We're a young company that rents and sells animatronic dinosaurs to zoos and parks, and we need our own big Tyrannosaurus. Two have to stand in front of visitors when our launch park opens in spring. After that we expect to build 20 a year, at a works cost of about €16,000 each. It should be 7 to 9 m long, no more than 4 m high, and look caught in mid-stride with nothing propping the chest or tail. We want nine motions: neck swing, neck lift, head turn, head nod, jaw, blink, arms, breathing and tail sway. With the head level, the snout should sweep at least 2 m from side to side, and the mouth should open at least 30 degrees. It roars, and starts when people walk up.

It lives outdoors all year, from -25 to 45 °C, in rain. Shows must run in wind up to 20 m/s, and it has to survive 30 m/s gusts when parked. Parks give us a 4 x 2 m concrete pad that takes M16 ground anchors, and single-phase 220 V with 2,000 W to spare. The control cabinet is a separate job and stands outside the visitor barrier. Keep the whole thing under 1.1 tonnes, because we unload with a small lorry crane. If the power fails, nothing may drop. Our fitters need a stop button at the figure itself, and they should be able to work inside without cutting the skin.

Our shop welds, mills, turns, bends and laser-cuts, has several kinds of 3D printer, and does its own foam, fibreglass, sewing and paint. Nearby suppliers do castings, forgings, injection moulding, springs, rubber, plating, gears and circuit boards.

---

**What wind and weight ask for**

The parked figure shows about 7 m² to a side wind. At 30 m/s the pressure is 551 Pa, so with a shape factor of 1.2 the push is 4.6 kN at about 2 m height, or 9.3 kN m. An 800 kg figure on a 1.8 m wide base resists with 800 x 9.81 x 0.9 = 7.1 kN m. It would tip, so it must be anchored. Eight lugs take the pad's M16 anchors, and they all lie inside the base's outline.

The other hard cases are the neck and head, which hang far ahead of their pivot, and the tail, which is a 3.5 m sail on one hinge.

**Standing in mid-stride without props**

An upright, tail-dragging posture would take an animal of this length past 4 m, so the spine is level and the tail rises to 3.5 m. Legs that walk would need drives and balance that nobody asked for. These are fixed, each one weldment of 101.6 x 4 mm square tube.

The left ankle stands 770 mm behind the hip. If that leg alone carried 800 kg, the fore-and-aft bending moment would be 6.0 kN m. On a section modulus of 48,900 mm³ that is 124 MPa, and the leg's 540 mm offset to the side adds 87 MPa, against 235 MPa yield for S235. Wind comes on top: half the gust's 9.3 kN m adds 95 MPa, which passes yield. The leg tubes must be S355, with their wall worked out for both loads, and a side pull on the first unit must prove it.

The torso frame is two 76.2 mm square chords, one above the other, joined by posts, with a shorter third above them toward the tail. A single spine tube would need brackets for every hinge. The 213 mm between these chords takes the hinge plates of neck and tail directly. A 114.3 mm round beam carries the frame across the hips.

**One hinge, repeated**

Nine joints with nine designs would not fit the cost. Eight of the nine large hinges share a pattern: a fork of two laser-cut cheeks, a bought flange bearing outside each, and two turned trunnions in a block. The arms use the same fork with one through shaft. Bores are 40, 30 and 19.05 mm. All six blocks are the same 63.5 mm cube, and at neck and head one block carries two crossing axes. Cheeks are 6.35 mm plate, but 12.7 mm at neck swing and tail root, where a whole limb bends them sideways.

**Moving 750 N m with a 220 N m gearbox**

I estimate 755 N m on the tail hinge in a 20 m/s side wind. Fitting a reducer of that rating on the joint would be heavy and dear. Air cylinders would need a compressor at every park. I use stock worm gear motors with a crank and rod. The largest gives 220 N m, and an 80 mm crank on a 275 mm lever makes that 756 N m. That leaves no reserve, so the tail needs a stronger motor or a longer lever before release. The crank also limits travel by its own geometry, so a control fault cannot drive a joint round.

The same sum gives the other axes at mid range:
- Neck swing: 454 N m, against an estimated 390 N m of wind.
- Head turn: 112 N m. Wind on the head takes about 0.385 m³ x 245 Pa x 1.2 = 113 N m, so there is no reserve. Its own 70 mm crank, too short for the nod that now shares the part, would give only 60 x 150 / 70 = 129 N m. With the neck raised 14° and the head turned 10°, the head's weight adds 343 x 0.24 x 0.17 = 14 N m, so it needs the nod's gear motor: 125 x 150 / 80 = 234 N m, with a brake. Its room in the neck must be checked, and that pose tested in wind.
- Head nod: 367 N m. Head and jaw, at an estimated 70 kg and 0.5 m, take 343 N m. 7% over a guessed weight is too little: a 250 mm lever, if it clears, gives 125 x 250 / 80 = 391 N m.
- Jaw and arms: 65 N m each. Breathing: 182 N m. Their loads still have to be worked out.
- Eyelids: a 1 N m, 24 V motor works both.

**Balancing the neck**

Neck, head and jaw weigh an estimated 186 kg, centred 0.8 m ahead of the lift pivot: about 1,460 N m. The drive gives 907 N m at mid range, so alone it fails. Two extension springs take about 770 N m there and leave some 700 N m for the motor. They help less with the neck raised, but there the crank has more leverage. The springs never outweigh the neck, so the load on the worm does not reverse. A steel rope through each spring holds it if it breaks.

**Keeping the tail's rods straight**

Only the first tail hinge is driven. Crossed rods turn the next two, so the tail curves. A 30 m/s gust puts an estimated 6.7 kN in the first crossed rod. A bare M12 rod 694 mm long buckles at about 2 kN. A 19.05 x 3 mm tube captive between its jam nuts raises that to some 20 kN.

**A hide that moves and sheds rain**

A solid silicone skin 10 mm thick over some 22 m² would weigh about 240 kg and still need ribs. Foam about 55 mm thick, coated with silicone, holds its own shape between bent 8 mm rods. Foam carried across a joint would fight the drive, so it stops short on both sides. A 1.5 mm skin of stretch cloth and silicone bridges the gap, glued at its edges only. I estimate up to 140% stretch at the throat, of the 200% the cloth bears. Belly, neck and jaw have drains.

The foam of torso, neck, head and tail is moulded in left and right halves, because it must close round a finished skeleton. At 20 a year the moulds should pay back, but they are the longest job before the spring opening. Teeth, claws, eyes and eyelids are printed, which needs no tools.

**Power, cables and stopping**

Rated torque times speed, added over all axes, is about 780 W at the joints. With worm and driver losses I expect about 1,700 W. The 24 V supply and the loudspeaker can add 144 + 80 W, so the cabinet must cap the servos' total. The eight servos' plates add up to 4,000 W, so the show must not overload them all together.

Three trunk cables run from a box on the base up inside the left leg to a box on the spine. Their plugs differ in size, so none fits the wrong socket. Branches follow the frame, with a loop of slack at each joint that they cross. The base box carries the fitters' stop button. Neck swing, neck lift, head nod and tail have power-off brakes. The other servo axes rely on their worms. A shaken worm can creep, so the jaw's servo needs a brake too. That makes it longer, and the space behind the right eye must be checked first.

**Building it and opening it again**

The works weld the skeleton, fit drives and cables, then glue on the hide. On site the base is anchored and the legs are bolted up. The dressed body is lowered between them on two lifting eyes. Guides lead it onto ledges that line up the hip bolts, and shims fill the remaining gap. The trunks are plugged in through the open left flank. Flank, feet and outer legs close it up. A plug in the belly opens the chest.

**Check against the brief**

- Length 7 to 9 m: met, 7.9 m with the body straight. Height up to 4 m: met, 3.5 m at the tail.
- Mid-stride, no props: met.
- Nine motions: all are driven, but nod, jaw, arms and breathing aren't yet shown to have the torque. Snout sweep of 2 m: met, 2.6 m with neck and head level. Jaw, 30 degrees: met, 38 degrees.
- Roar and start: to be tested with the cabinet, and with people standing outside the barrier. A loudspeaker sits in the chest over slots in the belly, and an infrared sensor on the front of the base starts the show. The snout reaches 1.4 m past it, so it needs a range that passes the barrier, or a place on it.
- Two figures by spring: not shown yet. The moulds set the date, and need a dated plan.
- Pad of 4 x 2 m: met. The base is 3.63 x 1.80 m with its visitor sensor and end caps.
- Under 1.1 t: met on estimate. I plan on 800 kg, and a piece-by-piece sum gives 911 kg. Weigh the first unit.
- 220 V, 2,000 W: to be tested, up to about 1,920 W expected with the present drives, and more with the stronger ones unless the cabinet caps it.
- Shows at 20 m/s: missed by head turn, which gives 112 N m against up to 127 N m, and the tail has no reserve. Both need the stronger drives named above, and then a test in wind.
- Gusts of 30 m/s: missed with leg tubes of S235, and to be tested with the stronger ones. The tail sees an estimated 1,700 N m, against 2,100 N m peak.
- Rain, -25 to 45 °C: to be tested. The eyelid motor and stop button still need a rain rating, and every motor one for -25 °C.
- Nothing drops: to be tested, above all on the jaw, which has no brake yet.
- Stop button at the figure: met, on the base box. It acts through the cabinet's contactor.
- Work inside without cutting: missed beyond the chest. Other repairs mean slitting a seam and gluing it again. The drives and joints need openings that close again and keep rain out.
- €16,000: not costed. Parts, hours and moulds must be priced. The shared hinge, stock worm units, plain tube and plate, and printed small parts serve it.

Nothing guards the jaw or the sweep of head and tail, so the figure must stay behind its barrier, beyond arm's reach. A fitter who walks up could start it, so the gate needs a switch that drops the contactor until it is reset outside with a key, which the fitter must carry in.

Open points, none of them in the model yet:
- Holding up release: leg tubes, jaw brake, gate switch, sensor range, the missing rain and cold ratings, and the drives of head turn, nod and tail.
- Holding up the moulds: the service openings.

design.py (build123d, millimetres) builds the pieces and their assembly, and ends with product, the parts list, where each made piece names the folder of its shop programs. Its other words: bodies: what moves as one, the first standing still; joins: how the copies of a body hold; joints: a tree, each at 0 in the pose drawn; loops: pins that close a linkage; springs: their two ends; cables: drawn only; order: each copy with the way it comes from, and how far; show: about six seconds of the product at work; stands: false if it is held, hung or bolted down; mounted: what a wall, door or bench holds; slings: cloth or cord fast to two bodies; yearly: how many are made in a year; spec: the ratings, loads, sizes and flows of such a product; drives: what moves each axis; tools: tool points with their payload. Part 1 of 5:

FILE: design.py
"""Animatronic Tyrannosaurus, 7.9 m: a foam and silicone hide on a welded steel skeleton with nine driven axes."""
import math
from bisect import bisect
from collections import namedtuple
from functools import cache, partial
from itertools import accumulate, pairwise
from random import Random
from statistics import mean

from build123d import *
from build123d import SkipClean


# ---- Axes. x runs from snout to tail, the figure's left side is -y.
NECK_AT = (-1330, 0, 2120)  # centre of the neck cross
NECK_LENGTH = 970  # to the centre of the head cross
JAW_AT = (-220, 0, -205)  # from the head cross
EYE_AT = (-592, 208, -67)  # from the head cross
SHOULDER_AT = (-1000, 0, 1850)
FLANK_AT = (-610, 370, 2400)
HIP_AT = (130, 0, 2120)
TAIL_AT = ((950, 0, 2408.9), (1650, 0, 2546.9), (2300, 0, 2684.9))
LEG_Y, ARM_Y = 540, 545
# Degrees from the straight, level figure: as it stands, and the two ends of each range.
POSE = {"neck swing": 24, "neck lift": 11.5, "head turn": -10, "head nod": -30, "jaw": 0, "arms": 0, "breathing": 0, "tail sway": 0}
RANGE = {"neck swing": (-25, 25), "neck lift": (-10, 14), "head turn": (-25, 25), "head nod": (-33, 2), "jaw": (-38, 0),
         "arms": (-15, 15), "breathing": (0, 4), "tail sway": (-15, 15)}
BLINK = 60

# ---- Hide. A row is one section: x, z of its upper (or front) edge, x, z of its lower (or rear) edge, half width,
# fullness of each half (2 an ellipse, 6 nearly square), how much wider the upper half is, and y of its middle.
# A mark is a muscle, ridge or crease: height, width, and its line as (x, z) on the flank or (x, y, z).
BODY_ROWS = [
    (-1260, 2607, -1480, 1656, 486, 2, 2, 0, 0),
    (-1205, 2650, -1375, 1555, 505, 2, 2.1, 0, 0),
    (-1120, 2695, -1245, 1478, 515, 2, 2.2, -0.03, 0),
    (-950, 2745, -1050, 1462, 525, 2.1, 2.3, -0.06, 0),
    (-700, 2850, -750, 1470, 535, 2.2, 2.3, -0.1, 0),
    (-350, 2945, -330, 1410, 530, 2.2, 2.2, -0.1, 0),
    (20, 2995, 80, 1425, 480, 2.2, 2.1, -0.03, 0),
    (300, 2970, 380, 1520, 440, 2.2, 2, 0.05, 0),
    (600, 2930, 680, 1700, 395, 2.2, 2, 0.06, 0),
    (950, 2905, 950, 1890, 350, 2.1, 2, 0, 0),
    (1280, 2890, 1280, 2070, 305, 2, 2, 0, 0),
    (1650, 2895, 1650, 2245, 255, 2, 2, 0, 0),
    (2000, 2900, 2000, 2400, 210, 2, 2, 0, 0),
    (2300, 2920, 2300, 2490, 182, 2, 2, 0, 0),
    (2540, 2975, 2610, 2605, 158, 2, 2, 0, 0),
    (2880, 3120, 2970, 2785, 135, 2, 2, 0, 0),
    (3260, 3280, 3350, 3015, 112, 2, 2, 0, 0),
    (3650, 3405, 3720, 3170, 98, 2, 2, 0, 0),
    (4010, 3495, 4040, 3278, 85, 2, 2, 0, 0),
    (4260, 3497, 4225, 3328, 66, 2, 2, 0, 0),
    (4395, 3420, 4305, 3328, 46, 2, 2, 0, 0),
    (4428, 3330, 4352, 3302, 30, 2, 2, 0, 0),
    (4418, 3248, 4402, 3245, 8, 2, 2, 0, 0)]
BODY_MARKS = [
    (66, 118, (-1020, 2280), (-1045, 2130), (-1020, 1960)), (50, 160, (-1040, 2010), (-1010, 1930)),  # shoulder blade
    (-9, 24, (-1040, 2270), (-1020, 2130), (-975, 2040)),
    (-22, 75, (-1020, 1690), (-900, 1690)),  # armpit
    (-16, 36, (-1150, 2500), (-1175, 2290), (-1235, 2060), (-1250, 1860)),  # in front of the shoulder
    (34, 50, (-905, 2385), (-790, 2440)), (58, 60, (-690, 2462), (-520, 2488), (-300, 2515)), (26, 75, (-700, 2520), (-520, 2560), (-300, 2600)),  # roll over the flank
    (36, 210, (-620, 2110), (-590, 1960)),  # rib cage
    (62, 135, (-230, 2600), (-60, 2710), (250, 2770), (560, 2690), (700, 2480)),  # hip
    (30, 62, (-430, 2670), (-180, 2750), (120, 2800), (430, 2760), (650, 2600)),  # its crest
    (-16, 60, (-680, 2650), (-440, 2760), (-180, 2860), (120, 2915)),
    (-28, 260, (-60, 2000), (150, 2100)),  # under the thigh
    (-40, 28, (-715, 2370), (-625, 2245), (-565, 2110), (-545, 2020)),  # flank crease
    (16, 45, (-770, 2320), (-690, 2200), (-635, 2060)), (18, 45, (-415, 2360), (-430, 2080)),  # ribs beside it
    (-10, 24, (-820, 2250), (-745, 2100), (-705, 1960)),
    *[(rise, 22, (-815, z + 95), (-730, z + 20), (-600, z), (-460, z + 25), (-335, z + 140)) for z, rise in ((1722, 10), (1685, -7), (1650, 7))],  # belly folds
    *[(-14, 28, (x, 0, z), (x + 40, 250, z - 90), (x + 110, 370, z - 240)) for x, z in ((-1100, 2700), (-900, 2765), (-660, 2865), (-420, 2930))],
    (20, 24, (-1350, 480, 1958), (-1240, 495, 1945)),  # the throat's folds run out on the breast
    (24, 26, (-1420, 363, 1788), (-1312, 415, 1774), (-1240, 420, 1730)),
    (52, 135, (-1300, 215, 1625), (-1170, 245, 1570)), (-22, 48, (-1400, 0, 1580), (-1245, 0, 1478), (-1000, 0, 1462)),  # breast, and the cleft down its middle
    (-14, 40, (-1230, 410, 1690), (-1080, 380, 1620), (-960, 270, 1520)),
    (-26, 70, (-790, 0, 1470), (-800, 300, 1590)),  # behind the breast
    (14, 60, (-1100, 0, 2700), (-700, 0, 2850), (-350, 0, 2945), (20, 0, 2995), (600, 0, 2930), (1300, 0, 2890), (2200, 0, 2912)),  # spine
    (22, 35, (20, 0, 2995)),  # knob over the lifting eye
    (20, 110, (800, 2380), (1500, 2520), (2200, 2680), (2900, 2940)),  # tail muscle
    (-12, 35, (850, 2080), (1500, 2320), (2200, 2550), (2900, 2830))]  # edge of the belly scales
# Where the scales stand up as pebbles, as marks of their height. The belly and the throat are smooth.
BODY_PEBBLES = [(5.4, 420, (-1130, 2050), (-620, 2050), (-1000, 2600), (-450, 2650), (100, 3000), (760, 2800), (760, 2350)),
                (-9, 330, (130, 2450), (180, 1800)), (-9, 110, (1130, 2950), (1130, 1950)), (-9, 40, (-1260, 2650), (-1470, 1700))]
NECK_PEBBLES, ARM_PEBBLES = [(4.2, 420, (-700, 220), (0, 220))], [(3.4, 260, (0, 0))]
BARE_NECK_PEBBLES = [*NECK_PEBBLES, (-9, 70, (-300, 500), (-300, -200))]  # but not where its skin always lies
THIGH_PEBBLES = {-1: [(4.8, 560, (180, 2450), (180, 2000))], 1: [(4.8, 560, (100, 2450), (-300, 1950))]}
BODY_SPANS = ((0, 9.42), (9.77, 11.33), (11.52, 13.29), (13.46, 21.99))  # the rows of torso and tail sleeves; the gaps let the tail bend, under its skin
FLANK_OUTLINE = [(-802, 2305, 70), (-720, 1895, 92), (-595, 1935, 170), (-480, 1905, 110), (-422, 2365, 70)]  # circles that the breathing panel's edge runs round
FLANK_CREASE, FLANK_GAP, WINDOW_DRAFT = (-16, 30), 4, 1  # depth and width of the crease that frames it
NECK_BALL = (470, 470, 470)  # radius, half width, height of its crown
HEAD_BALL = (400, 315, 366)
BALL_TAPER = {-64: 0.7, -48: 0.8, -32: 0.91, -16: 0.98, 0: 1}  # its width toward the nose, so that it is round where head and jaw turn on it
NECK_ROWS = [  # from the neck cross, between its two balls
    (-850, 412, -850, -445, 335, 2.1, 2.3, 0, 0),
    (-650, 462, -650, -470, 360, 2.1, 2.4, -0.03, 0),
    (-430, 476, -430, -490, 385, 2.1, 2.3, -0.03, 0),
    (-240, 460, -240, -440, 408, 2, 2, 0, 0),
    (-110, 460, -110, -457, 454, 2, 2, 0, 0)]
NECK_MARKS = [(18, 130, (-800, 130), (-450, 90)), (-24, 55, (-900, -255), (-730, -225), (-500, -245), (-340, -255))]  # muscle, and the hollow under it
# The folds of the neck run over its foam and its skins alike. Their lines are x, and degrees above the level on a girth of this radius.
NECK_RADIUS, NECK_FOLDS = 420, [
    (12, 17, (-1000, -30), (-880, -23), (-745, -19)), (24, 17, (-715, -19), (-530, -22), (-260, -25), (-130, -25), (-60, -20)),  # ledge over the throat
    (12, 50, (-640, -14), (-530, -15), (-200, -18)),
    (34, 16, (-760, -58), (-612, -48), (-466, -39), (-320, -34)),  # dewlap
    (44, 17, (-740, -69), (-620, -62), (-414, -55), (-240, -46), (-170, -35)),
    (56, 19, (-520, -69), (-330, -66), (-200, -61), (-150, -49), (-60, -42)),
    (22, 18, (-760, -80), (-600, -79), (-480, -80)), (44, 20, (-445, -80), (-200, -78), (-90, -68)),
    (-18, 110, (-680, -75), (-420, -75)),  # the throat is drawn up between them
    (20, 20, (-855, -34), (-860, -48), (-830, -62)), (22, 20, (-745, -27), (-720, -37), (-780, -47)), (16, 20, (-640, -27), (-580, -35)),
    *[(rise, 24, (x - 40, 90), (x - 20, 50), (x + 50, 15), (x + 150, -9)) for x, rise in
      ((-950, -11), (-890, 9), (-810, -13), (-740, 8), (-660, -10), (-540, 11), (-430, 13), (-320, 13), (-220, 10))]]  # slanting wrinkles
FOLDED_FOAM = [(-2000, 0.2), (-800, 0.2), (-700, 1), (-400, 1), (-310, 0), (1000, 0)]  # x, share of the dewlap that is foam; where jaw and breast sweep it is hollow skin
HEAD_ROWS = [  # from the head cross
    (-1158, -362, -1158, -452, 28, 2, 3, 0, 0),
    (-1142, -292, -1148, -490, 72, 2.3, 4, -0.1, 0),
    (-1102, -226, -1110, -508, 120, 2.6, 6, -0.12, 0),
    (-1035, -166, -1035, -517, 152, 2.7, 7, -0.14, 0),
    (-930, -102, -930, -513, 174, 2.7, 7, -0.16, 0),
    (-830, -55, -830, -484, 186, 2.7, 7, -0.18, 0),
    (-760, -20, -760, -440, 194, 2.7, 7, -0.2, 0),
    (-690, 45, -682, -352, 214, 3, 7, -0.18, 0),
    (-590, 128, -590, -344, 250, 3.6, 7, -0.1, 0),
    (-480, 200, -480, -352, 282, 3.2, 6, -0.12, 0),
    (-380, 266, -370, -292, 303, 2.6, 6, -0.12, 0),
    (-290, 308, -280, -185, 298, 2.3, 6, -0.12, 0),
    (-225, 336, -222, -122, 290, 2.2, 7, -0.14, 0),
    (-170, 352, -170, -108, 282, 2.2, 8, -0.16, 0)]
HEAD_MARKS = [
    (52, 30, (-735, 160, -72), (-700, 168, -8), (-655, 185, 42), (-590, 205, 72), (-535, 224, 74)),  # brow
    (40, 50, (-665, 160, 45), (-575, 185, 100)),
    *[(rise, 17, at) for rise, at in ((16, (-722, 160, -40)), (18, (-685, 150, 28)), (22, (-640, 160, 72)), (26, (-598, 172, 104)), (24, (-552, 190, 122)),
                                      (15, (-628, 208, 38)), (16, (-570, 228, 52)), (16, (-510, 210, 128)))],  # its crags
    (34, 22, (-468, 82), (-420, 72), (-372, 25), (-335, -40), (-312, -105)),  # rim of the temple
    *[(13, 15, at) for at in ((-462, 88), (-412, 66), (-370, 26), (-340, -28), (-316, -82))],
    (-14, 15, (-500, 28), (-440, 30), (-400, -5)), (-13, 17, (-470, 135), (-395, 120), (-335, 60), (-295, -10)),
    (20, 20, (-375, 190, 205), (-326, 255, 147), (-278, 290, 72), (-245, 308, -24)),  # back of the skull
    (-28, 58, (-425, -50), (-395, -110)),  # temple
    (-34, 72, (-625, -62), (-575, -55)), (20, 58, EYE_AT[::2]),  # eye socket, and the swell of the eye in it
    (-16, 16, (-680, -70), (-652, -8), (-600, 18), (-545, 14), (-525, 4)), (18, 14, (-645, -35), (-656, -62), (-650, -92)),
    (17, 11, *[(EYE_AT[0] + u, EYE_AT[2] + v) for u, v in ((-62, -8), (-40, 40), (0, 54), (42, 38), (62, -6), (40, -46), (0, -58), (-42, -44), (-62, -8))]),  # rim of the eye
    (15, 13, (-672, -118), (-605, -152), (-530, -138), (-475, -95), (-468, -40)),  # bag under the eye
    (-12, 13, (-690, -150), (-615, -182), (-520, -168), (-455, -122)),
    (20, 42, (-660, -255), (-540, -270)), (46, 50, (-470, -262), (-410, -222), (-355, -165)),  # cheek bone and its boss
    *[(15, 14, at) for at in ((-505, -262), (-470, -290), (-455, -243), (-420, -262), (-410, -205), (-378, -222), (-362, -168), (-330, -150), (-540, -292))],  # warts
    (-26, 66, (-785, -215), (-890, -262)),  # hollow before the eye
    (14, 20, (-675, -185), (-697, -235), (-720, -290)),
    (29, 20, (-765, 152, -92), (-835, 138, -112), (-900, 126, -138), (-957, 124, -182), (-1002, 126, -235)),  # edge of the nose
    *[(12, 15, at) for at in ((-790, 146, -96), (-848, 134, -114), (-905, 124, -140), (-960, 122, -184))],
    (-11, 14, (-700, -140), (-745, -128), (-800, -135), (-878, -162), (-940, -205), (-990, -275)),
    *[(17, 22, (x, 45, z)) for x, z in ((-725, 10), (-790, -36), (-860, -70), (-935, -106), (-1005, -148))],  # nose knobs
    (20, 46, (-1095, 105, -322)), (-48, 19, (-1098, 105, -302), (-1118, 100, -356)),  # nostril
    (9, 22, (-1140, -468), (-1040, -492), (-930, -486), (-830, -457), (-765, -410), (-690, -325), (-590, -317)),  # lip
    *[(-5, 13, (x, -370), (x - 10, -470)) for x in (-1060, -1000, -940, -880)]]  # lip wrinkles
JAW_ROWS = [  # from the head cross, shut
    (-1112, -562, -1108, -600, 30, 2.5, 2, 0, 0),
    (-1092, -540, -1085, -630, 76, 4, 2.3, 0, 0),
    (-1040, -537, -1040, -660, 116, 4, 2.5, 0, 0),
    (-960, -535, -960, -682, 145, 4, 2.6, 0, 0),
    (-855, -512, -855, -682, 165, 4, 2.7, 0, 0),
    (-760, -462, -760, -660, 180, 4, 2.8, 0, 0),
    (-680, -385, -680, -635, 200, 4, 3, 0, 0),
    (-590, -362, -590, -610, 236, 5, 3, 0.05, 0),
    (-480, -370, -480, -600, 274, 6, 3, 0.08, 0),
    (-365, -306, -370, -603, 302, 7, 3, 0.08, 0),
    (-272, -198, -280, -595, 312, 7, 2.8, 0.08, 0),
    (-210, -155, -215, -572, 308, 6, 2.6, 0.08, 0),
    (-165, -200, -172, -520, 288, 4, 2.4, 0.08, 0),
    (-142, -270, -150, -430, 225, 3, 2.2, 0.05, 0)]
JAW_MARKS = [
    (30, 90, (-270, -320), (-275, -430)),  # jaw muscle
    (-14, 26, (-350, -320), (-400, -430), (-370, -520)),
    (-8, 15, (-240, -230), (-290, -330), (-285, -420)),
    (-12, 42, (-245, -300), (-250, -340)),  # dimple in it
    (14, 36, (-1000, -630), (-850, -625), (-650, -565), (-430, -545)),  # jaw bone
    (-12, 42, (-740, -540), (-600, -475), (-480, -460))]
GUM_ROWS = [
    (-1098, -538, -1098, -552, 25, 3, 3, 0, 0), (-1078, -522, -1078, -562, 66, 5, 3, 0, 0), (-1035, -519, -1035, -562, 98, 6, 3, 0, 0),
    (-960, -517, -960, -560, 122, 6, 3, 0, 0), (-858, -494, -850, -540, 140, 6, 3, 0, 0), (-768, -446, -750, -490, 150, 6, 3, 0, 0),
    (-688, -371, -668, -415, 168, 6, 3, 0, 0), (-590, -347, -590, -392, 206, 6, 3, 0, 0), (-500, -358, -500, -400, 196, 6, 3, 0, 0),
    (-420, -352, -420, -392, 190, 6, 3, 0, 0)]
TONGUE_ROWS = [
    (-995, -512, -995, -530, 14, 2, 2, 0, 0), (-958, -484, -948, -550, 50, 2.2, 2.2, 0, 0), (-868, -452, -848, -528, 72, 2.4, 2.4, -0.1, 0),
    (-786, -408, -750, -480, 82, 2.4, 2.4, -0.1, 0), (-702, -342, -672, -404, 92, 2.4, 2.4, -0.1, 0), (-590, -316, -590, -382, 104, 2.4, 2.4, -0.1, 0),
    (-490, -322, -490, -392, 110, 2.4, 2.4, -0.1, 0), (-435, -342, -435, -375, 90, 2.4, 2.4, 0, 0)]
TONGUE_MARKS = [(-9, 18, (-950, 0, -480), (-865, 0, -452), (-785, 0, -408), (-700, 0, -345), (-590, 0, -316), (-490, 0, -318))]
LEFT_LEG_ROWS = [
    (130, 2835, 370, 2845, 50, 2, 2, 0, -215),
    (-55, 2745, 490, 2775, 150, 2.2, 2.2, 0, -285),
    (-205, 2590, 570, 2630, 215, 2.3, 2.3, 0, -380),
    (-285, 2345, 585, 2385, 240, 2.3, 2.3, 0, -475),
    (-285, 2050, 575, 2060, 245, 2.3, 2.3, 0, -535),
    (-190, 1785, 565, 1825, 232, 2.2, 2.2, 0, -540),
    (-70, 1570, 555, 1690, 215, 2.1, 2.1, 0.05, -540),
    (25, 1440, 715, 1622, 212, 2.1, 2.1, 0.08, -540),
    (175, 1295, 820, 1465, 205, 2.1, 2.1, 0.05, -540),
    (345, 1185, 880, 1315, 180, 2.1, 2.1, 0, -540),
    (555, 1095, 1035, 1180, 168, 2.1, 2.1, 0, -540),
    (680, 1020, 1072, 1050, 155, 2.1, 2.1, 0, -540),
    (735, 945, 1060, 945, 146, 2.1, 2.1, 0, -540)]
LEFT_LEG_MARKS = [
    (34, 150, (0, 2400), (-20, 2050), (60, 1750)),  # front of the thigh
    (-18, 50, (230, 2500), (270, 2150), (260, 1800)),
    (22, 100, (420, 2400), (430, 1950)),  # ham
    (-24, 30, (560, 1695), (450, 1610), (450, 1480), (600, 1340), (850, 1300)),  # round the calf
    (15, 95, (620, 1540), (700, 1440)),
    (18, 55, (200, 1450), (470, 1240), (800, 1130)),  # shin bone
    (22, 60, (930, 1140)),  # hock
    *[(-8, 20, (x, z), (x + 170, z - 10), (x + 300, z + 40)) for x, z in ((-130, 1680), (-90, 1600), (-30, 1520))],  # knee wrinkles
    *[(-8, 18, (660, z), (880, z - 15), (1070, z + 10)) for z in (1060, 1000)]]
RIGHT_LEG_ROWS = [
    (90, 2835, 330, 2845, 50, 2, 2, 0, 215),
    (-70, 2765, 460, 2745, 150, 2.2, 2.2, 0, 285),
    (-220, 2630, 530, 2570, 215, 2.3, 2.3, 0, 380),
    (-370, 2420, 500, 2270, 240, 2.3, 2.3, 0, 480),
    (-580, 2150, 330, 1930, 250, 2.3, 2.3, 0, 540),
    (-800, 1880, 40, 1660, 240, 2.2, 2.2, 0, 540),
    (-940, 1640, -240, 1540, 218, 2.1, 2.1, 0, 540),
    (-950, 1460, -345, 1440, 205, 2.1, 2.1, 0, 540),
    (-855, 1280, -385, 1285, 180, 2.1, 2.1, 0, 540),
    (-775, 1150, -370, 1150, 170, 2.1, 2.1, 0, 540),
    (-745, 1070, -355, 1070, 170, 2.1, 2.1, 0, 540)]
RIGHT_LEG_MARKS = [
    (34, 150, (-100, 2400), (-350, 2050), (-620, 1750)),
    (-18, 50, (150, 2480), (-30, 2100), (-330, 1760)),
    (22, 100, (340, 2350), (120, 1950)),
    (20, 90, (-480, 1450), (-480, 1330)),
    *[(-5, 20, (-950, z + 20), (-650, z - 15), (-350, z + 10)) for z in (1400, 1300, 1210, 1135)]]
LEFT_FOOT_ROWS = [
    LEFT_LEG_ROWS[-1], (755, 840, 1078, 840, 152, 2.2, 2.2, 0.05, -540), (742, 720, 1118, 720, 172, 2.4, 2.2, 0.1, -540),
    (680, 590, 1195, 590, 208, 2.6, 2.2, 0.1, -540), (600, 480, 1205, 480, 226, 2.6, 2.2, 0.1, -540), (590, 390, 1110, 390, 205, 2.6, 2.2, 0.1, -540)]
RIGHT_FOOT_ROWS = [
    RIGHT_LEG_ROWS[-1], (-745, 960, -338, 960, 180, 2.2, 2.2, 0, 540), (-850, 830, -360, 830, 192, 2.4, 2.2, 0.05, 540),
    (-1070, 700, -410, 700, 212, 2.6, 2.2, 0.15, 540), (-1290, 600, -490, 600, 228, 2.8, 2.2, 0.22, 540), (-1330, 510, -560, 510, 210, 2.8, 2.2, 0.22, 540)]
# A toe: its heading from straight ahead, and its line as (distance from the ankle, z, radius).
LEFT_ANKLE, RIGHT_ANKLE = (900, -LEG_Y), (-540, LEG_Y)
LEFT_TOES = [
    (39, [(100, 920, 44), (130, 860, 54), (165, 710, 62), (250, 560, 70), (370, 455, 74), (470, 405, 70)]),
    (11, [(120, 920, 42), (145, 860, 52), (190, 710, 60), (290, 570, 68), (420, 505, 76), (540, 490, 72)]),
    (-17, [(100, 920, 40), (122, 850, 48), (160, 690, 56), (262, 525, 62), (385, 415, 66), (510, 350, 62)])]
RIGHT_TOES = [
    (20, [(135, 1040, 44), (180, 945, 56), (325, 800, 66), (555, 700, 76), (755, 630, 86), (900, 590, 84)]),
    (2, [(152, 1040, 44), (198, 952, 56), (350, 812, 66), (612, 698, 76), (812, 628, 86), (958, 594, 86)]),
    (-14, [(132, 1040, 42), (186, 938, 54), (338, 788, 62), (588, 664, 70), (815, 588, 76), (970, 540, 74)])]
LEFT_DEW_TOE = (-66, [(105, 915, 30), (165, 850, 42), (212, 770, 48), (250, 712, 42)])
RIGHT_DEW_TOE = (84, [(135, 1020, 30), (175, 930, 44), (205, 820, 48), (222, 735, 42)])
SCUTE_PITCH, SCUTE_RISE, TOE_WEB = 46, 12, {-1: 0.55, 1: 1}
SHOULDER_ROWS = [(-60, 166, 30, 166, 34, 2, 2, 0, 0), (-140, 116, 110, 116, 84, 2, 2, 0, 0), (-186, 0, 156, 0, 110, 2, 2, 0, 0)]
LEFT_ARM_ROWS = [  # from the shoulder
    *SHOULDER_ROWS, (-150, -110, 142, -75, 104, 2, 2, 0, 0), (-45, -200, 150, -150, 76, 2, 2, 0, 0), (35, -280, 192, -265, 64, 2, 2, 0, 0),
    (66, -335, 228, -368, 62, 2, 2, 0, 0), (35, -388, 148, -460, 55, 2, 2, 0, 0), (0, -455, 86, -512, 45, 2, 2, 0, 0),
    (-36, -498, 66, -562, 48, 2, 2, 0, 0), (-36, -552, 22, -592, 26, 2, 2, 0, 0)]
RIGHT_ARM_ROWS = [
    *SHOULDER_ROWS, (-174, -85, 116, -105, 102, 2, 2, 0, 0), (-200, -190, 0, -215, 74, 2, 2, 0, 0), (-225, -310, -40, -310, 68, 2, 2, 0, 0),
    (-185, -415, -22, -440, 60, 2, 2, 0, 0), (-225, -510, -85, -560, 58, 2, 2, 0, 0), (-255, -620, -165, -650, 45, 2, 2, 0, 0),
    (-282, -700, -168, -705, 50, 2, 2, 0, 0), (-258, -760, -188, -755, 26, 2, 2, 0, 0)]
ARM_MARKS = [(-7, 16, (-260, z - 25), (240, z + 25)) for z in (-190, -255, -335, -410)]
LEFT_FINGERS = [[(18, -497, 28), (-32, -542, 32), (-88, -582, 29), (-138, -612, 24)], [(34, -512, 28), (24, -572, 31), (0, -636, 28), (-24, -688, 24)]]
RIGHT_FINGERS = [[(-232, -690, 28), (-246, -740, 32), (-248, -780, 29), (-240, -815, 24)], [(-205, -690, 28), (-198, -745, 31), (-188, -795, 28), (-180, -840, 24)]]
LEFT_ARM_LINE, RIGHT_ARM_LINE = [(148, -350), (22, -520)], [(-110, -430), (-172, -575)]  # elbow and wrist of the steel inside
ROCK_RINGS = [  # the boulder's corners from its nose round by the left: top, foot of the top bed, a shelf, the widest ridge, underside
    [(-1470, 530, 495), (-1380, 420, 500), (-1250, 370, 510), (-1060, 410, 510), (-900, 420, 510), (-800, 490, 510), (-800, 640, 510), (-1000, 720, 510), (-1250, 700, 510), (-1400, 640, 500)],
    [(-1520, 535, 445), (-1420, 390, 445), (-1265, 345, 448), (-1050, 385, 470), (-885, 402, 488), (-780, 490, 494), (-780, 660, 484), (-990, 742, 470), (-1270, 728, 455), (-1445, 665, 452)],
    [(-1625, 545, 430), (-1500, 345, 420), (-1300, 285, 425), (-1030, 325, 458), (-870, 376, 480), (-760, 485, 482), (-750, 680, 470), (-1020, 775, 455), (-1290, 765, 438), (-1490, 690, 425)],
    [(-1648, 540, 402), (-1590, 280, 335), (-1340, 205, 345), (-1090, 232, 400), (-860, 352, 452), (-742, 482, 448), (-720, 700, 425), (-985, 800, 385), (-1300, 790, 395), (-1580, 700, 365)],
    [(-1560, 520, 285), (-1555, 300, 285), (-1360, 235, 285), (-1160, 255, 285), (-950, 400, 285), (-810, 480, 285), (-790, 670, 285), (-1010, 745, 285), (-1270, 730, 285), (-1545, 660, 285)]]
ROCK_BRINK = (0.8, 0.3)  # between two rings the rock steps: the shares of their run and of their fall at which a bed breaks off
# The sleeve on the right foot's post: z, half width, fullness
POST_ROWS = [(770, 66, 3), (620, 68, 2.7), (500, 73, 2.4), (400, 84, 2.1), (300, 102, 2), (220, 128, 2), (160, 162, 2), (101.6, 184, 2)]
TORSO_SCALE, TAIL_SCALE, TIP_SCALE, NECK_SCALE, HEAD_SCALE, JAW_SCALE = 38, 34, 26, 29, 16, 24  # width of the hide's scales
LEG_SCALE, FOOT_SCALE, TOE_SCALE, ARM_SCALE, GUM_SCALE = 40, 34, 24, 29, 34
PEBBLE, STATIONS = 0.07, 8  # their roughness, as a share of their width; the places along a scale that its corner may take
LEAST_PEBBLE, PEBBLE_SLOPE, PEBBLE_GROUND = 2, 0.3, 17  # the lowest pebble; the slope of its sides; the most degrees that the hide bends round it
# Teeth: diameter, length. Their lines are x, y on one side, and the letters their sizes from the front.
TEETH = {"Large tooth": (30, 62), "Medium tooth": (24, 50), "Small tooth": (17, 34)}
TOOTH_PEG, TOOTH_SUNK, SEAT_OVER = (8, 18), 3, 12
UPPER_TEETH = ([(-1130, 17), (-1116, 58), (-1082, 104), (-1035, 135), (-930, 160), (-830, 176), (-760, 190), (-690, 208), (-615, 228)], "MMMLMLLMLLLLMMMSS")
LOWER_TEETH = ([(-1078, 14), (-1062, 46), (-1030, 74), (-960, 98), (-858, 114), (-768, 126), (-715, 136)], "SSMMMMMMMMMSSS")
# Claws: radius at the root, length, and the rod that pins them: its diameter, and its length in the claw and in the foam.
CLAWS = {"Long toe claw": (54, 265, "Toe claw rod"), "Short toe claw": (50, 205, "Toe claw rod"), "Dewclaw": (32, 150, "Toe claw rod"),
         "Finger claw": (17, 62, "Finger claw rod")}
CLAW_RODS, CLAW_CURL = {"Toe claw rod": (9.525, 45, 70), "Finger claw rod": (6.35, 16, 30)}, 55
EYE_R, LID_GAP, LID_WALL, LID_EDGE, LID_SPAN = 46, 1.5, 3, 33, 85
# The skins that close the hide over the joints, and their folds
SKIN_T, SKIN_MITRE, SKIN_TRIM, SKIN_SEAM_TRIM, SKIN_DRAFT, SKIN_SPREAD = 1.5, 0.8, 5, 1, 1.2, 6
SKIN_BED, SKIN_FEATHER = (1.5, 3.5), 0.92  # how deep their edges are bedded, on the tail and on the neck; the share of its thickness that an edge keeps
NECK_SKIN, NECK_SKIN_SEAM = (-420, 35), -125  # from the torso's rim; y of its seam
COLLAR, COLLAR_SEAM = (-198, 46), -135  # nape and throat, from the head cross; z of their seam, which runs back from the corner of the mouth
NAPE_FOLDS = [(rise, 22, (x - 20, -285), (x, -190), (x + 15, 0), (x, 190), (x - 20, 285)) for x, rise in ((-127, 6), (-51, 10), (0, 6))]
TAIL_SKINS = ((1068, 1480), (1745, 2020), (2350, 2560))
# A cheek web lies on a flat land inside cheek and jaw: x and y where the land starts, and how far it turns out toward the corner of the mouth.
WEB_LAND, WEB_TURN = (-520, 209), 12
WEB_ROWS = [(-515, -132, -205, -76), (-478, -195, -125, -118), (-465, -252, -140, -188), (-478, -305, -255, -243), (-510, -355, -345, -337), (-540, -400, -455, -400)]
WEB_HEM, WEB_BED, WEB_HOLLOW, WEB_WRINKLES = 20, 0.8, 20, (7, 8)  # its glued edge, and how far that is bedded; how far it curves in; count and depth
# The roof of the mouth and the throat: x, how far it hangs under the line of the snout tube, half width, depth of its vault
PALATE_ROWS = [(-1084, 0, 46, 8), (-1040, 0, 93, 26), (-990, 0, 110, 38), (-850, 0, 130, 46), (-700, 0, 157, 34), (-590, 0, 184, 38), (-530, 0, 200, 40),
               (-470, 44, 198, 24), (-412, 82, 198, 8), (-392, 128, 198, 6), (-370, 167, 198, 2), (-345, 192, 198, 1), (-315, 215, 198, 1), (-285, 235, 198, 1)]
PALATE_T, PALATE_RIBS, PALATE_FLAT = 8, (48, 9, -560), 24  # pitch, height and last x of its ribs; half width of its seat on the tube
KEEL_SLOT = (-384, 9)  # in the throat, for the jaw's keel: x of its end, half width
# The hollow inside the hide
FOAM_WALL, RIM_WALL, NECK_WALL, LEG_WALL, HEEL_SLIT = 55, 40, 45, 60, 2
HEAD_ROOM = [(-1092, -306, 46), (-1040, -230, 98), (-990, -192, 114), (-850, -118, 134), (-700, -30, 162), (-590, 68, 190), (-480, 140, 226),
             (-370, 206, 238), (-290, 228, 228), (-150, 150, 185)]  # x, height of its roof, half width
MOTOR_POCKET = ([(-472, 50), (-472, -120), (-260, -120), (-260, 50)], -215)  # outline, y of its floor
JAW_ROOM = [(-1010, 55), (-850, 105), (-690, 135), (-520, 209), (-100, 209)]  # x, half width
JAW_FLOOR = ((-1000, -612), (-250, -512))
PALATE = ((-1080, -420), (-530, -263))  # the underside of the snout tube
THROAT_OPENINGS = [([(-145, 70), (-345, 245), (-520, 245), (-520, -300), (-120, -480), (-55, -275), (-88, -150)], 700),
                   ([(-30, -200), (-300, -400), (95, -520), (45, -330)], 90), ([(25, -180), (-220, -180), (-220, -355), (25, -335)], 350)]  # outline, width
RIM_NOTCH = [(215, -215), (125, -270), (125, -360), (215, -395)]  # clears the shoulder shaft when the neck is down and swung aside
FLANK_BACK, FLANK_GUSSET, HIP_HOLE, LEG_SPLIT = 432, (28, -65), 172, 1990  # the gusset's edges, from the panel's outline
SHOULDER_SOCKET, SHOULDER_GAP, SHOULDER_FLOOR, SHOULDER_GAITER = (-15, 178), 4.5, 480, (44, 120)  # x from the shaft, radius; y; inside and outside diameter
SHOULDER_CAP = (45, 135)  # the sector in which the arm's muscle runs on into the shoulder blade
SHUT_OFF = 4  # the lean of an opening's walls, where the halves of a mould shut
SOLE_ROOMS = {  # z, front, rear, half width at the ball and at the heel
    -1: [(800, 815, 1020, 98, 85), (590, 735, 1075, 144, 112), (470, 670, 1077, 155, 114), (190, 665, 1080, 158, 116)],
    1: [(980, -695, -590, 96, 90), (700, -1000, -588, 140, 94), (590, -1230, -586, 172, 96), (190, -1240, -582, 176, 98)]}
TOE_GROOVE, ROCK_HOLLOW = 40, (0.74, 0.82)  # the hollow's share of the rock's underside, at its ceiling and its mouth
POST_HOLLOW = [(330, 45, 2), (220, 100, 2), (160, 142, 2), (135, 156, 2), (90, 164, 2)]
HATCH = (-1075, 200, 380, 1505, 12)  # x of its middle, length, width, z and depth of its barbs
DRAINS, NECK_DRAIN, JAW_DRAINS = (-840, -800, -760, -330, 80), (-620, 24), ((-975, -700), 12)  # x, and size
SOUND_SLOTS = (range(-705, -550, 30), 8, 170)  # x, width at the ends, length: under the loudspeaker

# ---- Skeleton. Sections are width, height, wall.
RAIL, LEG = (50.8, 101.6, 3), (101.6, 101.6, 4)
CHORD, TAIL_BEAM, STRUT, BRACE, SPAR, RIB = (76.2, 76.2, 3), (63.5, 63.5, 3), (50.8, 50.8, 3), (38.1, 38.1, 3), (31.75, 31.75, 2), (25.4, 25.4, 2)
BLOCK_TUBE, HIP_TUBE, SPACER_TUBE = (203.2, 203.2, 5), (114.3, 4), (25.4, 3)
PLATE, THICK, FLANGE_T, TAPPED_T = 6.35, 12.7, 12.7, 19.05
WELD_PLAY, END_PLAY, LEAD_IN = 0.3, 0.3, 0.5
PITCH, HEXAGON = {3: 0.5, 4: 0.7, 6: 1, 8: 1.25, 10: 1.5, 12: 1.75, 14: 2, 16: 2}, {6: 10, 8: 13, 10: 16, 12: 18, 14: 21, 16: 24, 18: 24}
BASE_X, BASE_WIDTH, RAIL_SPREAD = (-1950, 1550), 1800, 76.2
PEDESTALS = {"Front": (-1335, 280, (325, 620)), "Rear": (-975, 140, (470, 620))}  # x of its middle, length at its foot, y of its sides
PEDESTAL_TOP, PEDESTAL_LEAN, SHEET, SHEET_BEND = 380, 13, 2.28, 2.5
BLOCK = (290, 270, 55, 225)  # the grey block under the left foot: length, width, cut of its corners, z of its lower edge; its sides are upright
FLANGE, FLANGE_PITCH, FLANGE_CORNER, CABLE_HOLE = 220, 80, 14, 70
FLANGE_HOLE, CONTACT_WASHERS = 20, {6: (6.4, 14, 1.3), 16: (16.4, 32, 2.5)}  # 2 mm of float round each M16 bolt; washers to NF E 25-511
HIP_SHIM, HIP_LEDGE, HIP_GUIDE = 3.04, (120, 18), (70, 25, 10)  # shim; length and reach of a ledge; height, flare and lap of a guide
LEFT_LEG_LINE = [(900, 800), (900, 1160), (230, 1560)]  # ankle, hock, knee
RIGHT_LEG_LINE = [(-490, 930), (-490, 1560)]
THIGH_OVER, EDGE_BUSH = 110, (3, 12)  # wall and depth of the bush in the tube's mouth
NECK_CHORD_X, TAIL_CHORD_X, SPINE_POSTS_X, TAIL_POSTS_X = (-1270, 440), (150, 890), (-1060, 400), (190, 440)
LIFT_POSTS, LIFT_CAP = ((-720, 2675), (20, 2830)), 76  # x, top; the slings of a spreader bar pass through the back seam, which is glued shut on site
HOOP_D, HOOP_BEND, HOOP_LAP, HOOP_GAP, HOOP_SINK = 7.938, 16, 30, 8, 1.5  # the hoops press this far into the foam
TORSO_HOOPS, NECK_HOOPS, HEAD_HOOPS = (-915, -110, 400, 870), (-230, -545, -800), (-990, -850, -700)
BACK_BOW_X = -490
BROW_HOOP = (-480, -90, (-20, -40))  # behind the eyes: x, z of its lower spoke, z of its two ends on the skull's cheek
TAIL_HOOPS = ((1235, 1450), (1875, 2132), (2470, 2950))
LEG_HOOPS = {-1: ((5, 2), (7, 1), (9, 1)), 1: ((5, 1), (7, 0))}  # the row that each lies in, and the tube that it is welded to
# A stringer: its height, where its front end reaches on past the hoops, and its way out through them: inward, then lengthwise
STRINGERS = {"Back stringer": (2610, (-1090, -110), 150, -2100), "Belly stringer": (1640, (-1210, -215), 24, -900),
             "Nape stringer": (200, (-1090, -175), 10, 1000), "Throat stringer": (-35, (-950, -245), 10, 900)}
STRINGER_BITE = 0.03  # clamped hard against each hoop for welding
TAIL_SPAR_LINE = [(2430, 2685), (3305, 3147), (4025, 3386), (4190, 3406)]
NECK_BULKHEADS, NECK_BOX = (252, 570), 400  # ahead of the neck cross; length of the turn cheeks
ARM_ROD_D, ARM_BEND, SHAFT_BAR, HANGERS_X = 19.05, 60, 28.575, (-875, -730)
ARM_STUB, ARM_KEY, ARM_SOCKET, ARM_SCREW = 45, (32, 6, 6), (38, 65, 19.5, 2), (6, 9)  # key to DIN 6885 A; socket: outside, length, bore for the rod, lead-in

# ---- Hinges and drives. Each hinge is a fork of two cheeks with a flange bearing outside each, and two trunnions on a block.
FORK = 100  # from the middle to a cheek
CROSS = 63.5
SPIGOT_D, SPIGOT_L = 16, 10
DOWEL_D, DOWEL_L, DOWEL_HOLE, DOWEL_AT = 6.35, 60, 6.5, 22  # clocks each lever to a corner of its block for welding
LEVER_AT, SPACER_T, SPACER_BORE, BALL_W = 66, 6, 12.2, 16
ROD_AT = LEVER_AT - SPACER_T - BALL_W / 2
ROD_END_H, ROD_END_TAP, ROD_ENGAGED = 50, 22, 18
ROD_SLEEVES = {"tail sway": (15.875, 1.5), "tail middle": (19.05, 3), "tail end": (19.05, 3)}  # the slim one passes the crank's hub
Bearing = namedtuple("Bearing", "code bore length width pitch bolt flange hub ring_from ring_to rim grub housing_g ring_g seat collar")
BEARINGS = {"Large": Bearing("UCFL208", 40, 175, 100, 144, 14, 15, 36, 2, 51.2, 51.8, 8, 1321, 279, 47, 50),
            "Medium": Bearing("UCFL206", 30, 148, 80, 117, 14, 14, 31, 2.1, 40.2, 39.7, 6, 790, 140, 35, 42),
            "Small": Bearing("UCFL204-12", 19.05, 113, 60, 90, 10, 12, 25.5, 2.3, 33.3, 28.2, 6, 388, 72, 25.4, 34)}
# Worm reducers of the NMRV series with a servo on a 60 or 80 mm flange; lasting torque in N m at the output, the lesser of what motor and reducer give.
# The heavy one has a 3:1 planetary stage before its 60:1 worm. seat: the keyed length of the shaft; arm: the thickness of the crank on it.
Gear = namedtuple("Gear", "centres half top thick circle bolt spigot input servo servo_length shaft seat arm key end_screw watts ratio torque brake grams")
GEARS = {"Heavy": Gear(75, 86, 119, 112, 115, 8, 95, 112, 80, 255, 28, 60, 16, 8, 10, 750, 180, 220, True, 14500),
         "Large": Gear(63, 72, 102, 103, 95, 8, 80, 95, 80, 180, 25, 50, 16, 8, 8, 750, 100, 125, True, 9900),
         "Medium": Gear(50, 60, 84, 85, 85, 8, 70, 80, 60, 150, 25, 50, 16, 8, 8, 400, 100, 60, False, 5000),
         "Small": Gear(40, 50, 71.5, 71, 75, 6, 60, 70, 60, 120, 18, 22, 22, 6, 6, 200, 60, 26, False, 3300)}
OVERLOAD, PLUG_OUT, PLUG_BACK, PLUG_L = 2.8, 26, 20, 42
CRANKS = {"Heavy crank": ("Heavy", 26, (80,)), "Long crank": ("Large", 24, (80,)), "Short crank": ("Small", 20, (50,)),
          "Double crank": ("Small", 20, (40, -40))}  # gear, hub radius, pins; the hub is as long as the shaft's seat
CRANK_END, KEY_SCREW = 14, 8
LEVERS = {"Swing lever": ("Large", 165), "Turn lever": ("Medium", 150), "Nod lever": ("Medium", 235), "Sway lever": ("Medium", 275),
          "Small lever": ("Small", 125), "Tip lever": ("Small", 100), "Lift mast": ("Large", 330)}  # bearing, length
# A linkage: lever, its angle in the straight figure, length and side of the rod, crank, gear motor, its cheek and heading,
# and the heading by which its small parts leave the fork.
Linkage = namedtuple("Linkage", "lever angle rod way crank gear side heading out")
LINKAGES = {"neck swing": Linkage("Swing lever", 0, 215, -1, "Heavy crank", "Heavy", 1, 7, -90),
            "neck lift": Linkage("Lift mast", 53, 300, -1, "Heavy crank", "Heavy", 1, -90, 90),
            "head turn": Linkage("Turn lever", 52, 170, -1, "Long crank", "Medium", 1, 0, -90),
            "head nod": Linkage("Nod lever", 42, 350, -1, "Long crank", "Large", -1, -90, 90),
            "jaw": Linkage("Small lever", 18, 170, 1, "Short crank", "Small", 1, -50, 90),
            "arms": Linkage("Small lever", -90, 170, -1, "Short crank", "Small", -1, 180, 0),
            "tail sway": Linkage("Sway lever", 35, 360, -1, "Heavy crank", "Heavy", 1, 0, -85)}
THICK_FORKS = ("neck swing", "tail sway")  # these carry a whole limb across their cheeks, which are twice as thick, and tapped for the bearings
MOTOR_WAYS = {"neck swing": [(0, 0, 173), (-70, 0, 0), (-75, -600, 0)], "neck lift": [(700, 0, 0)], "head turn": [(0, 0, 400)],
              "tail sway": [(-219, 0, 0), (0, 0, 500)]}  # the way out between the hoops, once the shaft is clear
CRANK_WAYS = {"head turn": [(-115, 0, 0), (0, -500, 0)]}
RIDES_ALONG = ("neck lift", "head nod")  # these forks and motors are on the moving link
TAIL_LINKS = (("Small lever", 92), ("Tip lever", 76))  # lever, and how far off the hinge before it the crossed rod is anchored
FORK_POST_AT, TAIL_BEAM_ENDS = 120, (45, 90)  # ahead of the next hinge; each beam is welded to its lower cheek along both sides of the whole lap
FLANK_DROP, FLANK_PIN_D, FLANK_PIN_TAP, BUSH_SEAT = 280, 20, (8, 19), 26
BUSH = (FLANK_PIN_D, BUSH_SEAT + 0.05, 25)  # ISO 2795, r7 in a reamed H7 seat
FLANK_RIBS_X, FLANK_RIBS_Z, TAPE = (-745, -445), (2300, 1990), (300, 3, 25)
# The pair lifts 1160 N m with the neck down, 770 at mid range and 310 with it up, against a weight of 1320 to 1480 N m, so the load on the worm
# never reverses. The drive takes the rest: it gives 907 N m at mid range and 1700 at both ends. Each spring pulls 1620 N at most: 670 MPa in its hooks.
SPRINGS = {"Neck spring": {"wire": 9, "outer": 58, "active_coils": 73, "free_length": 770}}
SPRING_ON_MAST, SPRING_ON_NECK = (287, 249), (855, 285)
SPRING_PIN_D, SPRING_PIN_HOLE, SPRING_PIN_TAP, SPRING_Y, SAFETY_WIRE_D = 19.05, 19.5, (6, 18), 33, 3
HOOK_SPACER, HOOK_SPACERS_AT = 27.5, (-65.7, -27.8, 0.3, 38.2)  # length, and where each starts on its pin
SKULL_FRONT, LID_LEVER, LID_HUB, LID_CRANK_T, EYE_PIN_D = 505, 30, (5, 13), 7.94, 9.525
EYE_OUT = -EYE_AT[0] - SKULL_FRONT - PLATE  # from the bulkhead to the eye's centre
SNOUT_BRACE_Z, SNOUT_BRACE_X, LID_STOP_D = (14, -22), (780, 825), 6.35
EYE_PIN_L, LID_LINK_T, INSERT = 62, 4.76, (4, 5, 8)
LID_MOTOR_HOLES = [(x, y) for x in (-35, 13) for y in (-15, 15)]
BOX, BOX_WALL = (240, 160, 86), 4
BOARD, BOARD_T, BOARD_HOLES, BOARD_AT = (90, 60), 1.6, (80, 50), (0, 35, 10)
SPEAKER_AT, SPEAKER_BOX, SPEAKER_PITCH, SHELF_FRONT = (-630, 0, 1690), (220, 190, 135), 120, -865
BOARD_TERMINAL_Y, BOARD_POLES = -24, [first + 5.08 * k for first, poles in ((-30, 2), (-10, 3), (20, 2)) for k in range(poles)]
TERMINAL_Y, TERMINALS, TERMINAL_SCREWS = -35, (204, 36, 60), 216
TRUNK_GLANDS, BRANCH_GLANDS = [(x, 52) for x in (-56, 0, 56)], [(x, z) for z in (24, 58) for x in range(-72, 73, 36)]
CONNECTORS = {40: "24 poles and 2 leading earths, 400 V 13 A", 25: "24 poles, 60 V 5 A", 32: "37 poles, screened, 60 V 3 A"}  # motors, control, encoders
SOCKET_L, COUPLING_L, TRUNK_PLUG_L = 22, 12, 60
SENSOR_GLAND, EARTH_GLAND, STOP_AT = (94, 52), (96, 24), (-88, 25)
EARTH_AT, MAIN_EARTH_AT = (160, -80), (160, 20)
TRUNK_D, BRANCH_D, WIRE_D, CABLE_PITCH, CABLE_BEND, SLACK_LOOP = 16, 8, 2, 12, 3.9, 210  # bends in diameters
HIDE, FLESH, FRAME_PAINT, GREY_PAINT = "#b5733c silicone", "#b8443f silicone", "#2b2e30 paint", "#6f777b paint"


def sind(a):
    return math.sin(math.radians(a))


def cosd(a):
    return math.cos(math.radians(a))


def polar(r, a, at=(0, 0)):
    return (at[0] + r * cosd(a), at[1] + r * sind(a))


def heading(a, b):
    return math.degrees(math.atan2(b[1] - a[1], b[0] - a[0]))


def along(line, x):
    """The second value of a line of pairs, where the first is x."""
    k = min(max(bisect([p[0] for p in line], x), 1), len(line) - 1)
    return mix(line[k - 1], line[k], (x - line[k - 1][0]) / (line[k][0] - line[k - 1][0]))[1]


def mix(a, b, t):
    return tuple(u + (v - u) * t for u, v in zip(a, b))


def cross(u, v):
    return (u[1] * v[2] - u[2] * v[1], u[2] * v[0] - u[0] * v[2], u[0] * v[1] - u[1] * v[0])


def normal_of(triangle):
    normal = cross(*[[v - u for u, v in zip(triangle[0], corner)] for corner in triangle[1:]])
    return tuple(v / math.hypot(*normal) for v in normal)


def row_at(rows, s):
    """The section at row number s, on curves that pass through the rows and never overshoot them."""
    k = min(int(s), len(rows) - 2)
    t = s - k
    step = lambda i: math.dist(rows[i][:5], rows[i + 1][:5])
    rate = lambda i: [(v - u) / step(i) for u, v in zip(rows[i], rows[i + 1])]
    slope = lambda i: [2 * p * q / (p + q) if p * q > 0 else 0 for p, q in zip(rate(max(i - 1, 0)), rate(min(i, len(rows) - 2)))]
    return tuple((1 + 2 * t) * (1 - t) ** 2 * a + t * t * (3 - 2 * t) * b + step(k) * t * (1 - t) * ((1 - t) * p - t * q)
                 for a, b, p, q in zip(rows[k], rows[k + 1], slope(k), slope(k + 1)))


def half_section(row, side, shares, inset=0):
    """Points on one side of a section, at shares of the way from its upper to its lower edge."""
    xa, za, xb, zb, width, upper, lower, egg, y = row
    keep = 1 - 2 * inset / math.hypot(xa - xb, za - zb)
    fine = []
    for k in range(61):
        c, s = math.cos(k * math.pi / 60), math.sin(k * math.pi / 60) * (k < 60)
        n = upper if c > 0 else lower
        r = (abs(c) ** n + s ** n) ** (-1 / n)
        x, z = mix((xb, zb), (xa, za), (1 + keep * r * c) / 2)
        fine.append((x, y + side * (width - inset) * r * s * (1 + egg * r * c), z))
    run = [0, *accumulate(math.dist(a, b) for a, b in pairwise(fine))]
    spots = [(min(bisect(run, f * run[-1]), 60) - 1, f * run[-1]) for f in shares]
    return [mix(fine[i], fine[i + 1], (d - run[i]) / (run[i + 1] - run[i])) for i, d in spots]

def distance_to(a, b, x, y, z):
    """From a point to the stroke between a and b."""
    u, v, w, x, y, z = b[0] - a[0], b[1] - a[1], b[2] - a[2], x - a[0], y - a[1], z - a[2]
    t = min(max((x * u + y * v + z * w) / (u * u + v * v + w * w or 1), 0), 1)
    return math.hypot(x - t * u, y - t * v, z - t * w)


def relief(marks, cell=50):
    """How far muscles, ridges and creases raise the hide, as a function of a point. Each cell of space lists the strokes that reach it."""
    @cache
    def reaching(i, j, k):
        found = []
        for height, width, *line in marks:
            deep, line = len(line[0]) == 3, [p if len(p) == 3 else (p[0], 0, p[1]) for p in line]
            strokes = [(a, b) for a, b in zip(line, line[1:] or line) if distance_to(a, b, i * cell, j * cell * deep, k * cell) < 2.5 * width + cell]
            found += [(height, width, deep, strokes)] * bool(strokes)
        return found

    def rise(point):
        x, y, z = point[0], abs(point[1]), point[2]
        return sum([height * math.exp(-(min([distance_to(a, b, x, y * deep, z) for a, b in strokes]) / width) ** 2)
                    for height, width, deep, strokes in reaching(round(x / cell), round(y / cell), round(z / cell))])
    return rise


def crest(rises, k, chance):
    """The station near k that lies on a ridge or in a crease; where the hide is plain, any of them."""
    half = STATIONS // 2
    near = [j for j in range(k - half + 1, k + half) if half <= j < len(rises) - half]
    return max(near, key=lambda j: abs(2 * rises[j] - rises[j - half] - rises[j + half]) + chance.uniform(0, 1) * (abs(j - k) < half - 1), default=k)


def scales(rows, size, side, marks=(), span=None, pebble=PEBBLE, scute=0, crisp=False, folds=lambda p: 0):
    """One side of the hide as courses of scale corners. With scute, the upper face is banded at that pitch. Crisp scales keep to ridges and creases."""
    first, last = span or (0, len(rows) - 1)
    fine = [first + (last - first) * k / 200 for k in range(201)]
    sections = [row_at(rows, s) for s in fine]
    run = [0, *accumulate(math.hypot((math.dist(a[:2], b[:2]) + math.dist(a[2:4], b[2:4])) / 2, 0.7 * (a[4] - b[4])) for a, b in pairwise(sections))]
    count, chance, courses = max(round(run[-1] / (scute / 3 or 0.87 * size)), 3), Random(len(rows)), []
    marked = relief(marks)
    for i in range(count + 1):
        k = min(bisect(run, run[-1] * i / count), 200) - 1
        s = fine[k] + (fine[k + 1] - fine[k]) * (run[-1] * i / count - run[k]) / (run[k + 1] - run[k])
        row = row_at(rows, s)
        girth = sum(math.dist(a, b) for a, b in pairwise(half_section(row, side, [j / 12 for j in range(13)])))
        n = 8 if scute else max(round(girth / size), 4)
        shares = [0, *((j + 0.5) / n for j in range(n)), 1] if i % 2 and 0 < i < count and not scute else [j / n for j in range(n + 1)]
        if crisp and 0 < i < count:
            stations = [j / (STATIONS * n) for j in range(STATIONS * n + 1)]
            rises = [marked(p) + folds(p) for p in half_section(row, side, stations)]
            shares = [stations[crest(rises, round(share * STATIONS * n), chance)] for share in shares]
        points = half_section(row, side, shares)
        if 0 < i < count:
            ahead, raised = half_section(row_at(rows, s + 0.01), side, shares), []
            for j, p in enumerate(points):
                u = [b - a for a, b in zip(p, ahead[j])]
                v = [b - a for a, b in zip(points[j - 1], points[j + 1])] if 0 < shares[j] < 1 else (0, side * (1 - 2 * shares[j]), 0)
                normal = cross(u, v)
                outward = sum(a * (b - c) for a, b, c in zip(normal, p, mix(points[0], points[-1], 0.5)))
                rise = (marked(p) + folds(p)) * min(i / 2, (count - i) / 2, 1) + pebble * size * chance.uniform(-1, 1) * (0 < shares[j] < 1)
                if scute and shares[j] < 0.42:
                    rise += SCUTE_RISE * scute / SCUTE_PITCH * (-0.3, 0.7, 1)[i % 3] * min(1, 4.5 * (0.42 - shares[j]))
                raised.append(tuple(a + b * rise / math.copysign(math.hypot(*normal), outward) for a, b in zip(p, normal)))
            points = raised
        courses.append(points)
    return courses


def stitch(courses):
    """The triangles between neighbouring courses."""
    for a, b in pairwise(courses):
        sa, sb = ([0, *accumulate(math.dist(p, q) for p, q in pairwise(c))] for c in (a, b))
        i = j = 0
        while i < len(a) - 1 or j < len(b) - 1:
            if j == len(b) - 1 or i < len(a) - 1 and (sa[i] + sa[i + 1]) / sa[-1] <= (sb[j] + sb[j + 1]) / sb[-1] + 1e-6:
                yield a[i], a[i + 1], b[j]
                i += 1
            else:
                yield a[i], b[j + 1], b[j]
                j += 1


def chequered(courses):
    """The triangles between courses of as many corners each."""
    return [t for near, far in pairwise(courses) for (a, b), (c, d) in zip(pairwise(near), pairwise(far)) for t in ((a, b, c), (b, d, c))]


def pebbled(courses, height=lambda p: 0):
    """The triangles between crisp courses, whose edges keep to the ridges. Where pebbles stand, the triangles rise in chance pairs to a crown.
    Pebbles keep off ridges and creases, and flatten toward the seam, so that they leave the mould."""
    facets, chance = {}, Random(len(courses))
    for a, b in pairwise(courses):
        i = j = 0
        while i < len(a) - 1 or j < len(b) - 1:
            on_a = j == len(b) - 1 or i < len(a) - 1 and math.dist(a[i + 1], b[j]) <= math.dist(a[i], b[j + 1])
            facets[a[i], a[i + 1] if on_a else b[j + 1], b[j]] = a[len(a) // 2][1] - a[0][1]
            i, j = i + on_a, j + (not on_a)
    edges = lambda corners: list(pairwise((*corners, corners[0])))
    across = {(v, u): corners for corners in facets for u, v in edges(corners)}
    while facets:
        corners, outward = facets.popitem()
        free = [edge for edge in edges(corners) if across.get(edge) in facets]
        shared = max(free, key=lambda edge: math.dist(*edge) * chance.uniform(1, 1.5), default=())
        pair = [corners, across[shared]] if shared else [corners]
        normal, middle = mix(normal_of(pair[0]), normal_of(pair[-1]), 0.5), mix(*(shared or corners[:2]), 0.5)
        rim = [edge for triangle in pair for edge in edges(triangle) if set(edge) != set(shared)]
        rise = height(middle) * min(1, 3 * abs(normal[1]))
        if rise < LEAST_PEBBLE or not shared or any(math.dist(normal, normal_of(across[edge])) > sind(PEBBLE_GROUND) for edge in rim if edge in across):
            yield corners
            continue
        del facets[pair[1]]
        rise = min(rise, *[PEBBLE_SLOPE * distance_to(*edge, *middle) for edge in rim])
        crown = tuple(u + v * math.copysign(rise, normal[1] * outward) for u, v in zip(middle, normal))
        yield from ((*edge, crown) for edge in rim)


def pebbles(marks):
    return partial(pebbled, height=relief(marks))


def round_rows(line, under=2.3):
    """Rows of a round limb along a line of (x, z, radius)."""
    rows = []
    for k, (x, z, r) in enumerate(line):
        a, b = line[max(k - 1, 0)], line[min(k + 1, len(line) - 1)]
        dx, dz = (r * (v - u) / math.dist(a[:2], b[:2]) for u, v in zip(a[:2], b[:2]))
        rows.append((x + dz, z - dx, x - dz, z + dx, r, 2.3, under, 0, 0))
    return rows


def ball_rows(x, ball, angles):
    radius, width, crown = ball
    return [(x + radius * sind(a), crown * cosd(a), x + radius * sind(a), -radius * cosd(a), width * cosd(a), 2, 2, 0, 0) for a in angles]


def neck_rows():
    nose = [(x, top * (3 + share) / 4, x, bottom, width * share, *shape)
            for (x, top, _, bottom, width, *shape), share in zip(ball_rows(-NECK_LENGTH, HEAD_BALL, BALL_TAPER), BALL_TAPER.values())]
    return nose + NECK_ROWS + ball_rows(0, NECK_BALL, (0, 13, 26))


def neck_folds(in_foam):
    """How far the folds raise the neck, as a function of a point: the part that is in its foam, or the rest, which is in its skins."""
    arc = NECK_RADIUS * math.pi / 180
    unrolled = relief([(*fold[:2], *[(x, arc * angle) for x, angle in fold[2:]]) for fold in NECK_FOLDS])

    def rise(point):
        x, angle = point[0], heading((0, 0), (abs(point[1]), point[2]))
        share = along(FOLDED_FOAM, x if angle < -15 else max(x, FOLDED_FOAM[2][0]))
        return unrolled((x, 0, arc * angle)) * (share if in_foam else 1 - share)
    return rise


def upright(rows, x):
    """The upright section at x."""
    steps = [k / 8 for k in range(8 * len(rows) - 15)] + [len(rows) - 1]
    fine = [row_at(rows, s) for s in steps]
    middle = row_at(rows, along([((r[0] + r[2]) / 2, s) for r, s in zip(fine, steps)], x))
    return (x, along([r[:2] for r in fine], x), x, along([r[2:4] for r in fine], x), *middle[4:])


def ring(row, inset=0, sides=8, side=-1):
    return half_section(row, side, [k / sides for k in range(sides + 1)], inset)


def wall_ring(rows, x, wall=FOAM_WALL):
    """The foam's inner face at x."""
    row = upright(rows, x)
    return ring(row, wall, 8) if row[4] > 250 else ring(row, wall - 10, 6 if row[4] > 170 else 4)


def head_ring(x, roof, width):
    floor = along(PALATE, min(x, PALATE[1][0])) + 8
    return [(x, -width * share, roof + (floor - roof) * down) for share, down in ((0, 0), (0.62, 0.1), (0.92, 0.42), (1, 1))] + [(x, -width, -700)]


def facet(corners):
    """A flat face. A triangle is its own plane, trimmed to its outline."""
    outline = Wire.make_polygon(corners)
    return Face(Plane(corners[0], z_dir=normal_of(corners))).make_holes([outline]) if len(corners) == 3 else Face(outline)


def solid_of(polygons):
    return Solid(Shell([*map(facet, polygons)]))


def closed(left, right=None, facets=(stitch, stitch)):
    """The solid inside two sides of courses; with one side only, the half that ends at y = 0."""
    if right:
        rims = [*facets[1](right), *(left[i] + right[i][-2:0:-1] for i in (0, -1))]
    else:
        rims = [left[0], left[-1], [c[0] for c in left] + [c[-1] for c in reversed(left)]]
    return solid_of([*facets[0](left), *rims])


def stacked(rings):
    """The solid inside rings of as many corners each; a fan closes either end."""
    loops = [[*corners, corners[0]] for corners in rings]
    return solid_of(chequered(loops) + [(a, b, tuple(map(mean, zip(*rings[k])))) for k in (0, -1) for a, b in pairwise(loops[k])])


def sculpt(rows, size, **how):
    """A body whose right side is the mirror of its left."""
    left, middle = scales(rows, size, -1, **how), rows[0][8]
    half = Shell([*map(facet, stitch(left))])
    ends = [facet(rim + [(x, 2 * middle - y, z) for x, y, z in rim[-2:0:-1]]) for rim in (left[0], left[-1])]
    return Solid(Shell([*half.faces(), *half.mirror(Plane.XZ.offset(-middle)).faces(), *ends]))


def limb(rows, size, marks, side, pebble_marks):
    """A leg or an arm, pebbled on its outer side."""
    return closed(*[scales(rows, size, s, marks, pebble=PEBBLE / (1 + (s == side))) for s in SIDES], (stitch, pebbles(pebble_marks))[::side])


def room(rings):
    return closed(rings, [[(x, -y, z) for x, y, z in r] for r in rings])


def prism(outline, y0, y1):
    """An outline in x and z, drawn across from y0 to y1."""
    return Solid.extrude(Face(Wire.make_polygon([(x, y0, z) for x, z in outline])), (0, y1 - y0, 0))


def lozenge(outline, width, y=0):
    """An outline in x and z, drawn across a width about y. It swells toward the seam in its middle, so that its walls lean."""
    edges = list(pairwise([*outline, outline[0]]))
    turn = math.copysign(90, sum(a[1] * b[0] - a[0] * b[1] for a, b in edges))
    normals = [heading(a, b) + turn for a, b in edges]
    swell = width / 2 * sind(SHUT_OFF) / cosd(SHUT_OFF)
    middle = [polar(swell / cosd((b - a) / 2), (a + b) / 2, p) for p, a, b in zip(outline, normals[-1:] + normals, normals)]
    return walled([[(x, y + k * width / 2, z) for x, z in (outline if k else middle)] for k in (-1, 0, 1)])


def walled(rings):
    """The solid inside flat rings whose edges are parallel."""
    loops = [list(pairwise([*corners, corners[0]])) for corners in rings]
    return solid_of([rings[0], rings[-1], *[(a, b, d, c) for near, far in pairwise(loops) for (a, b), (c, d) in zip(near, far)]])


def flank_edge(grown=0):
    """Corners round the breathing panel, so far outside its outline. Each side touches one of the outline's circles."""
    pitch = 12
    reach = lambda a: max(x * cosd(a) + z * sind(a) + r + grown for x, z, r in FLANK_OUTLINE)
    return [polar((reach(a + pitch) - reach(a) * cosd(pitch)) / sind(pitch), a + 90, polar(reach(a), a)) for a in range(-2, 358, pitch)]


def port(at, radius):
    return [polar(radius, a, at[::2]) for a in range(5, 360, 10)]


@cache
def ball_room(at, ball, gap):
    return Pos(at) * room([ring(r, sides=24) for r in ball_rows(0, [v + gap for v in ball], range(-85, 86, 10))])


def carved(body, *tools):
    """The body less the tools, without the crumbs that they cut loose."""
    with SkipClean():
        solids = body.cut(*tools).solids()
    return max(solids, key=lambda s: s.volume) if solids[1:] else solids[0]


def fused(body, *others):
    with SkipClean():
        return body.fuse(*others).solid()


def common(body, tool):
    with SkipClean():
        return (body & tool).solid()
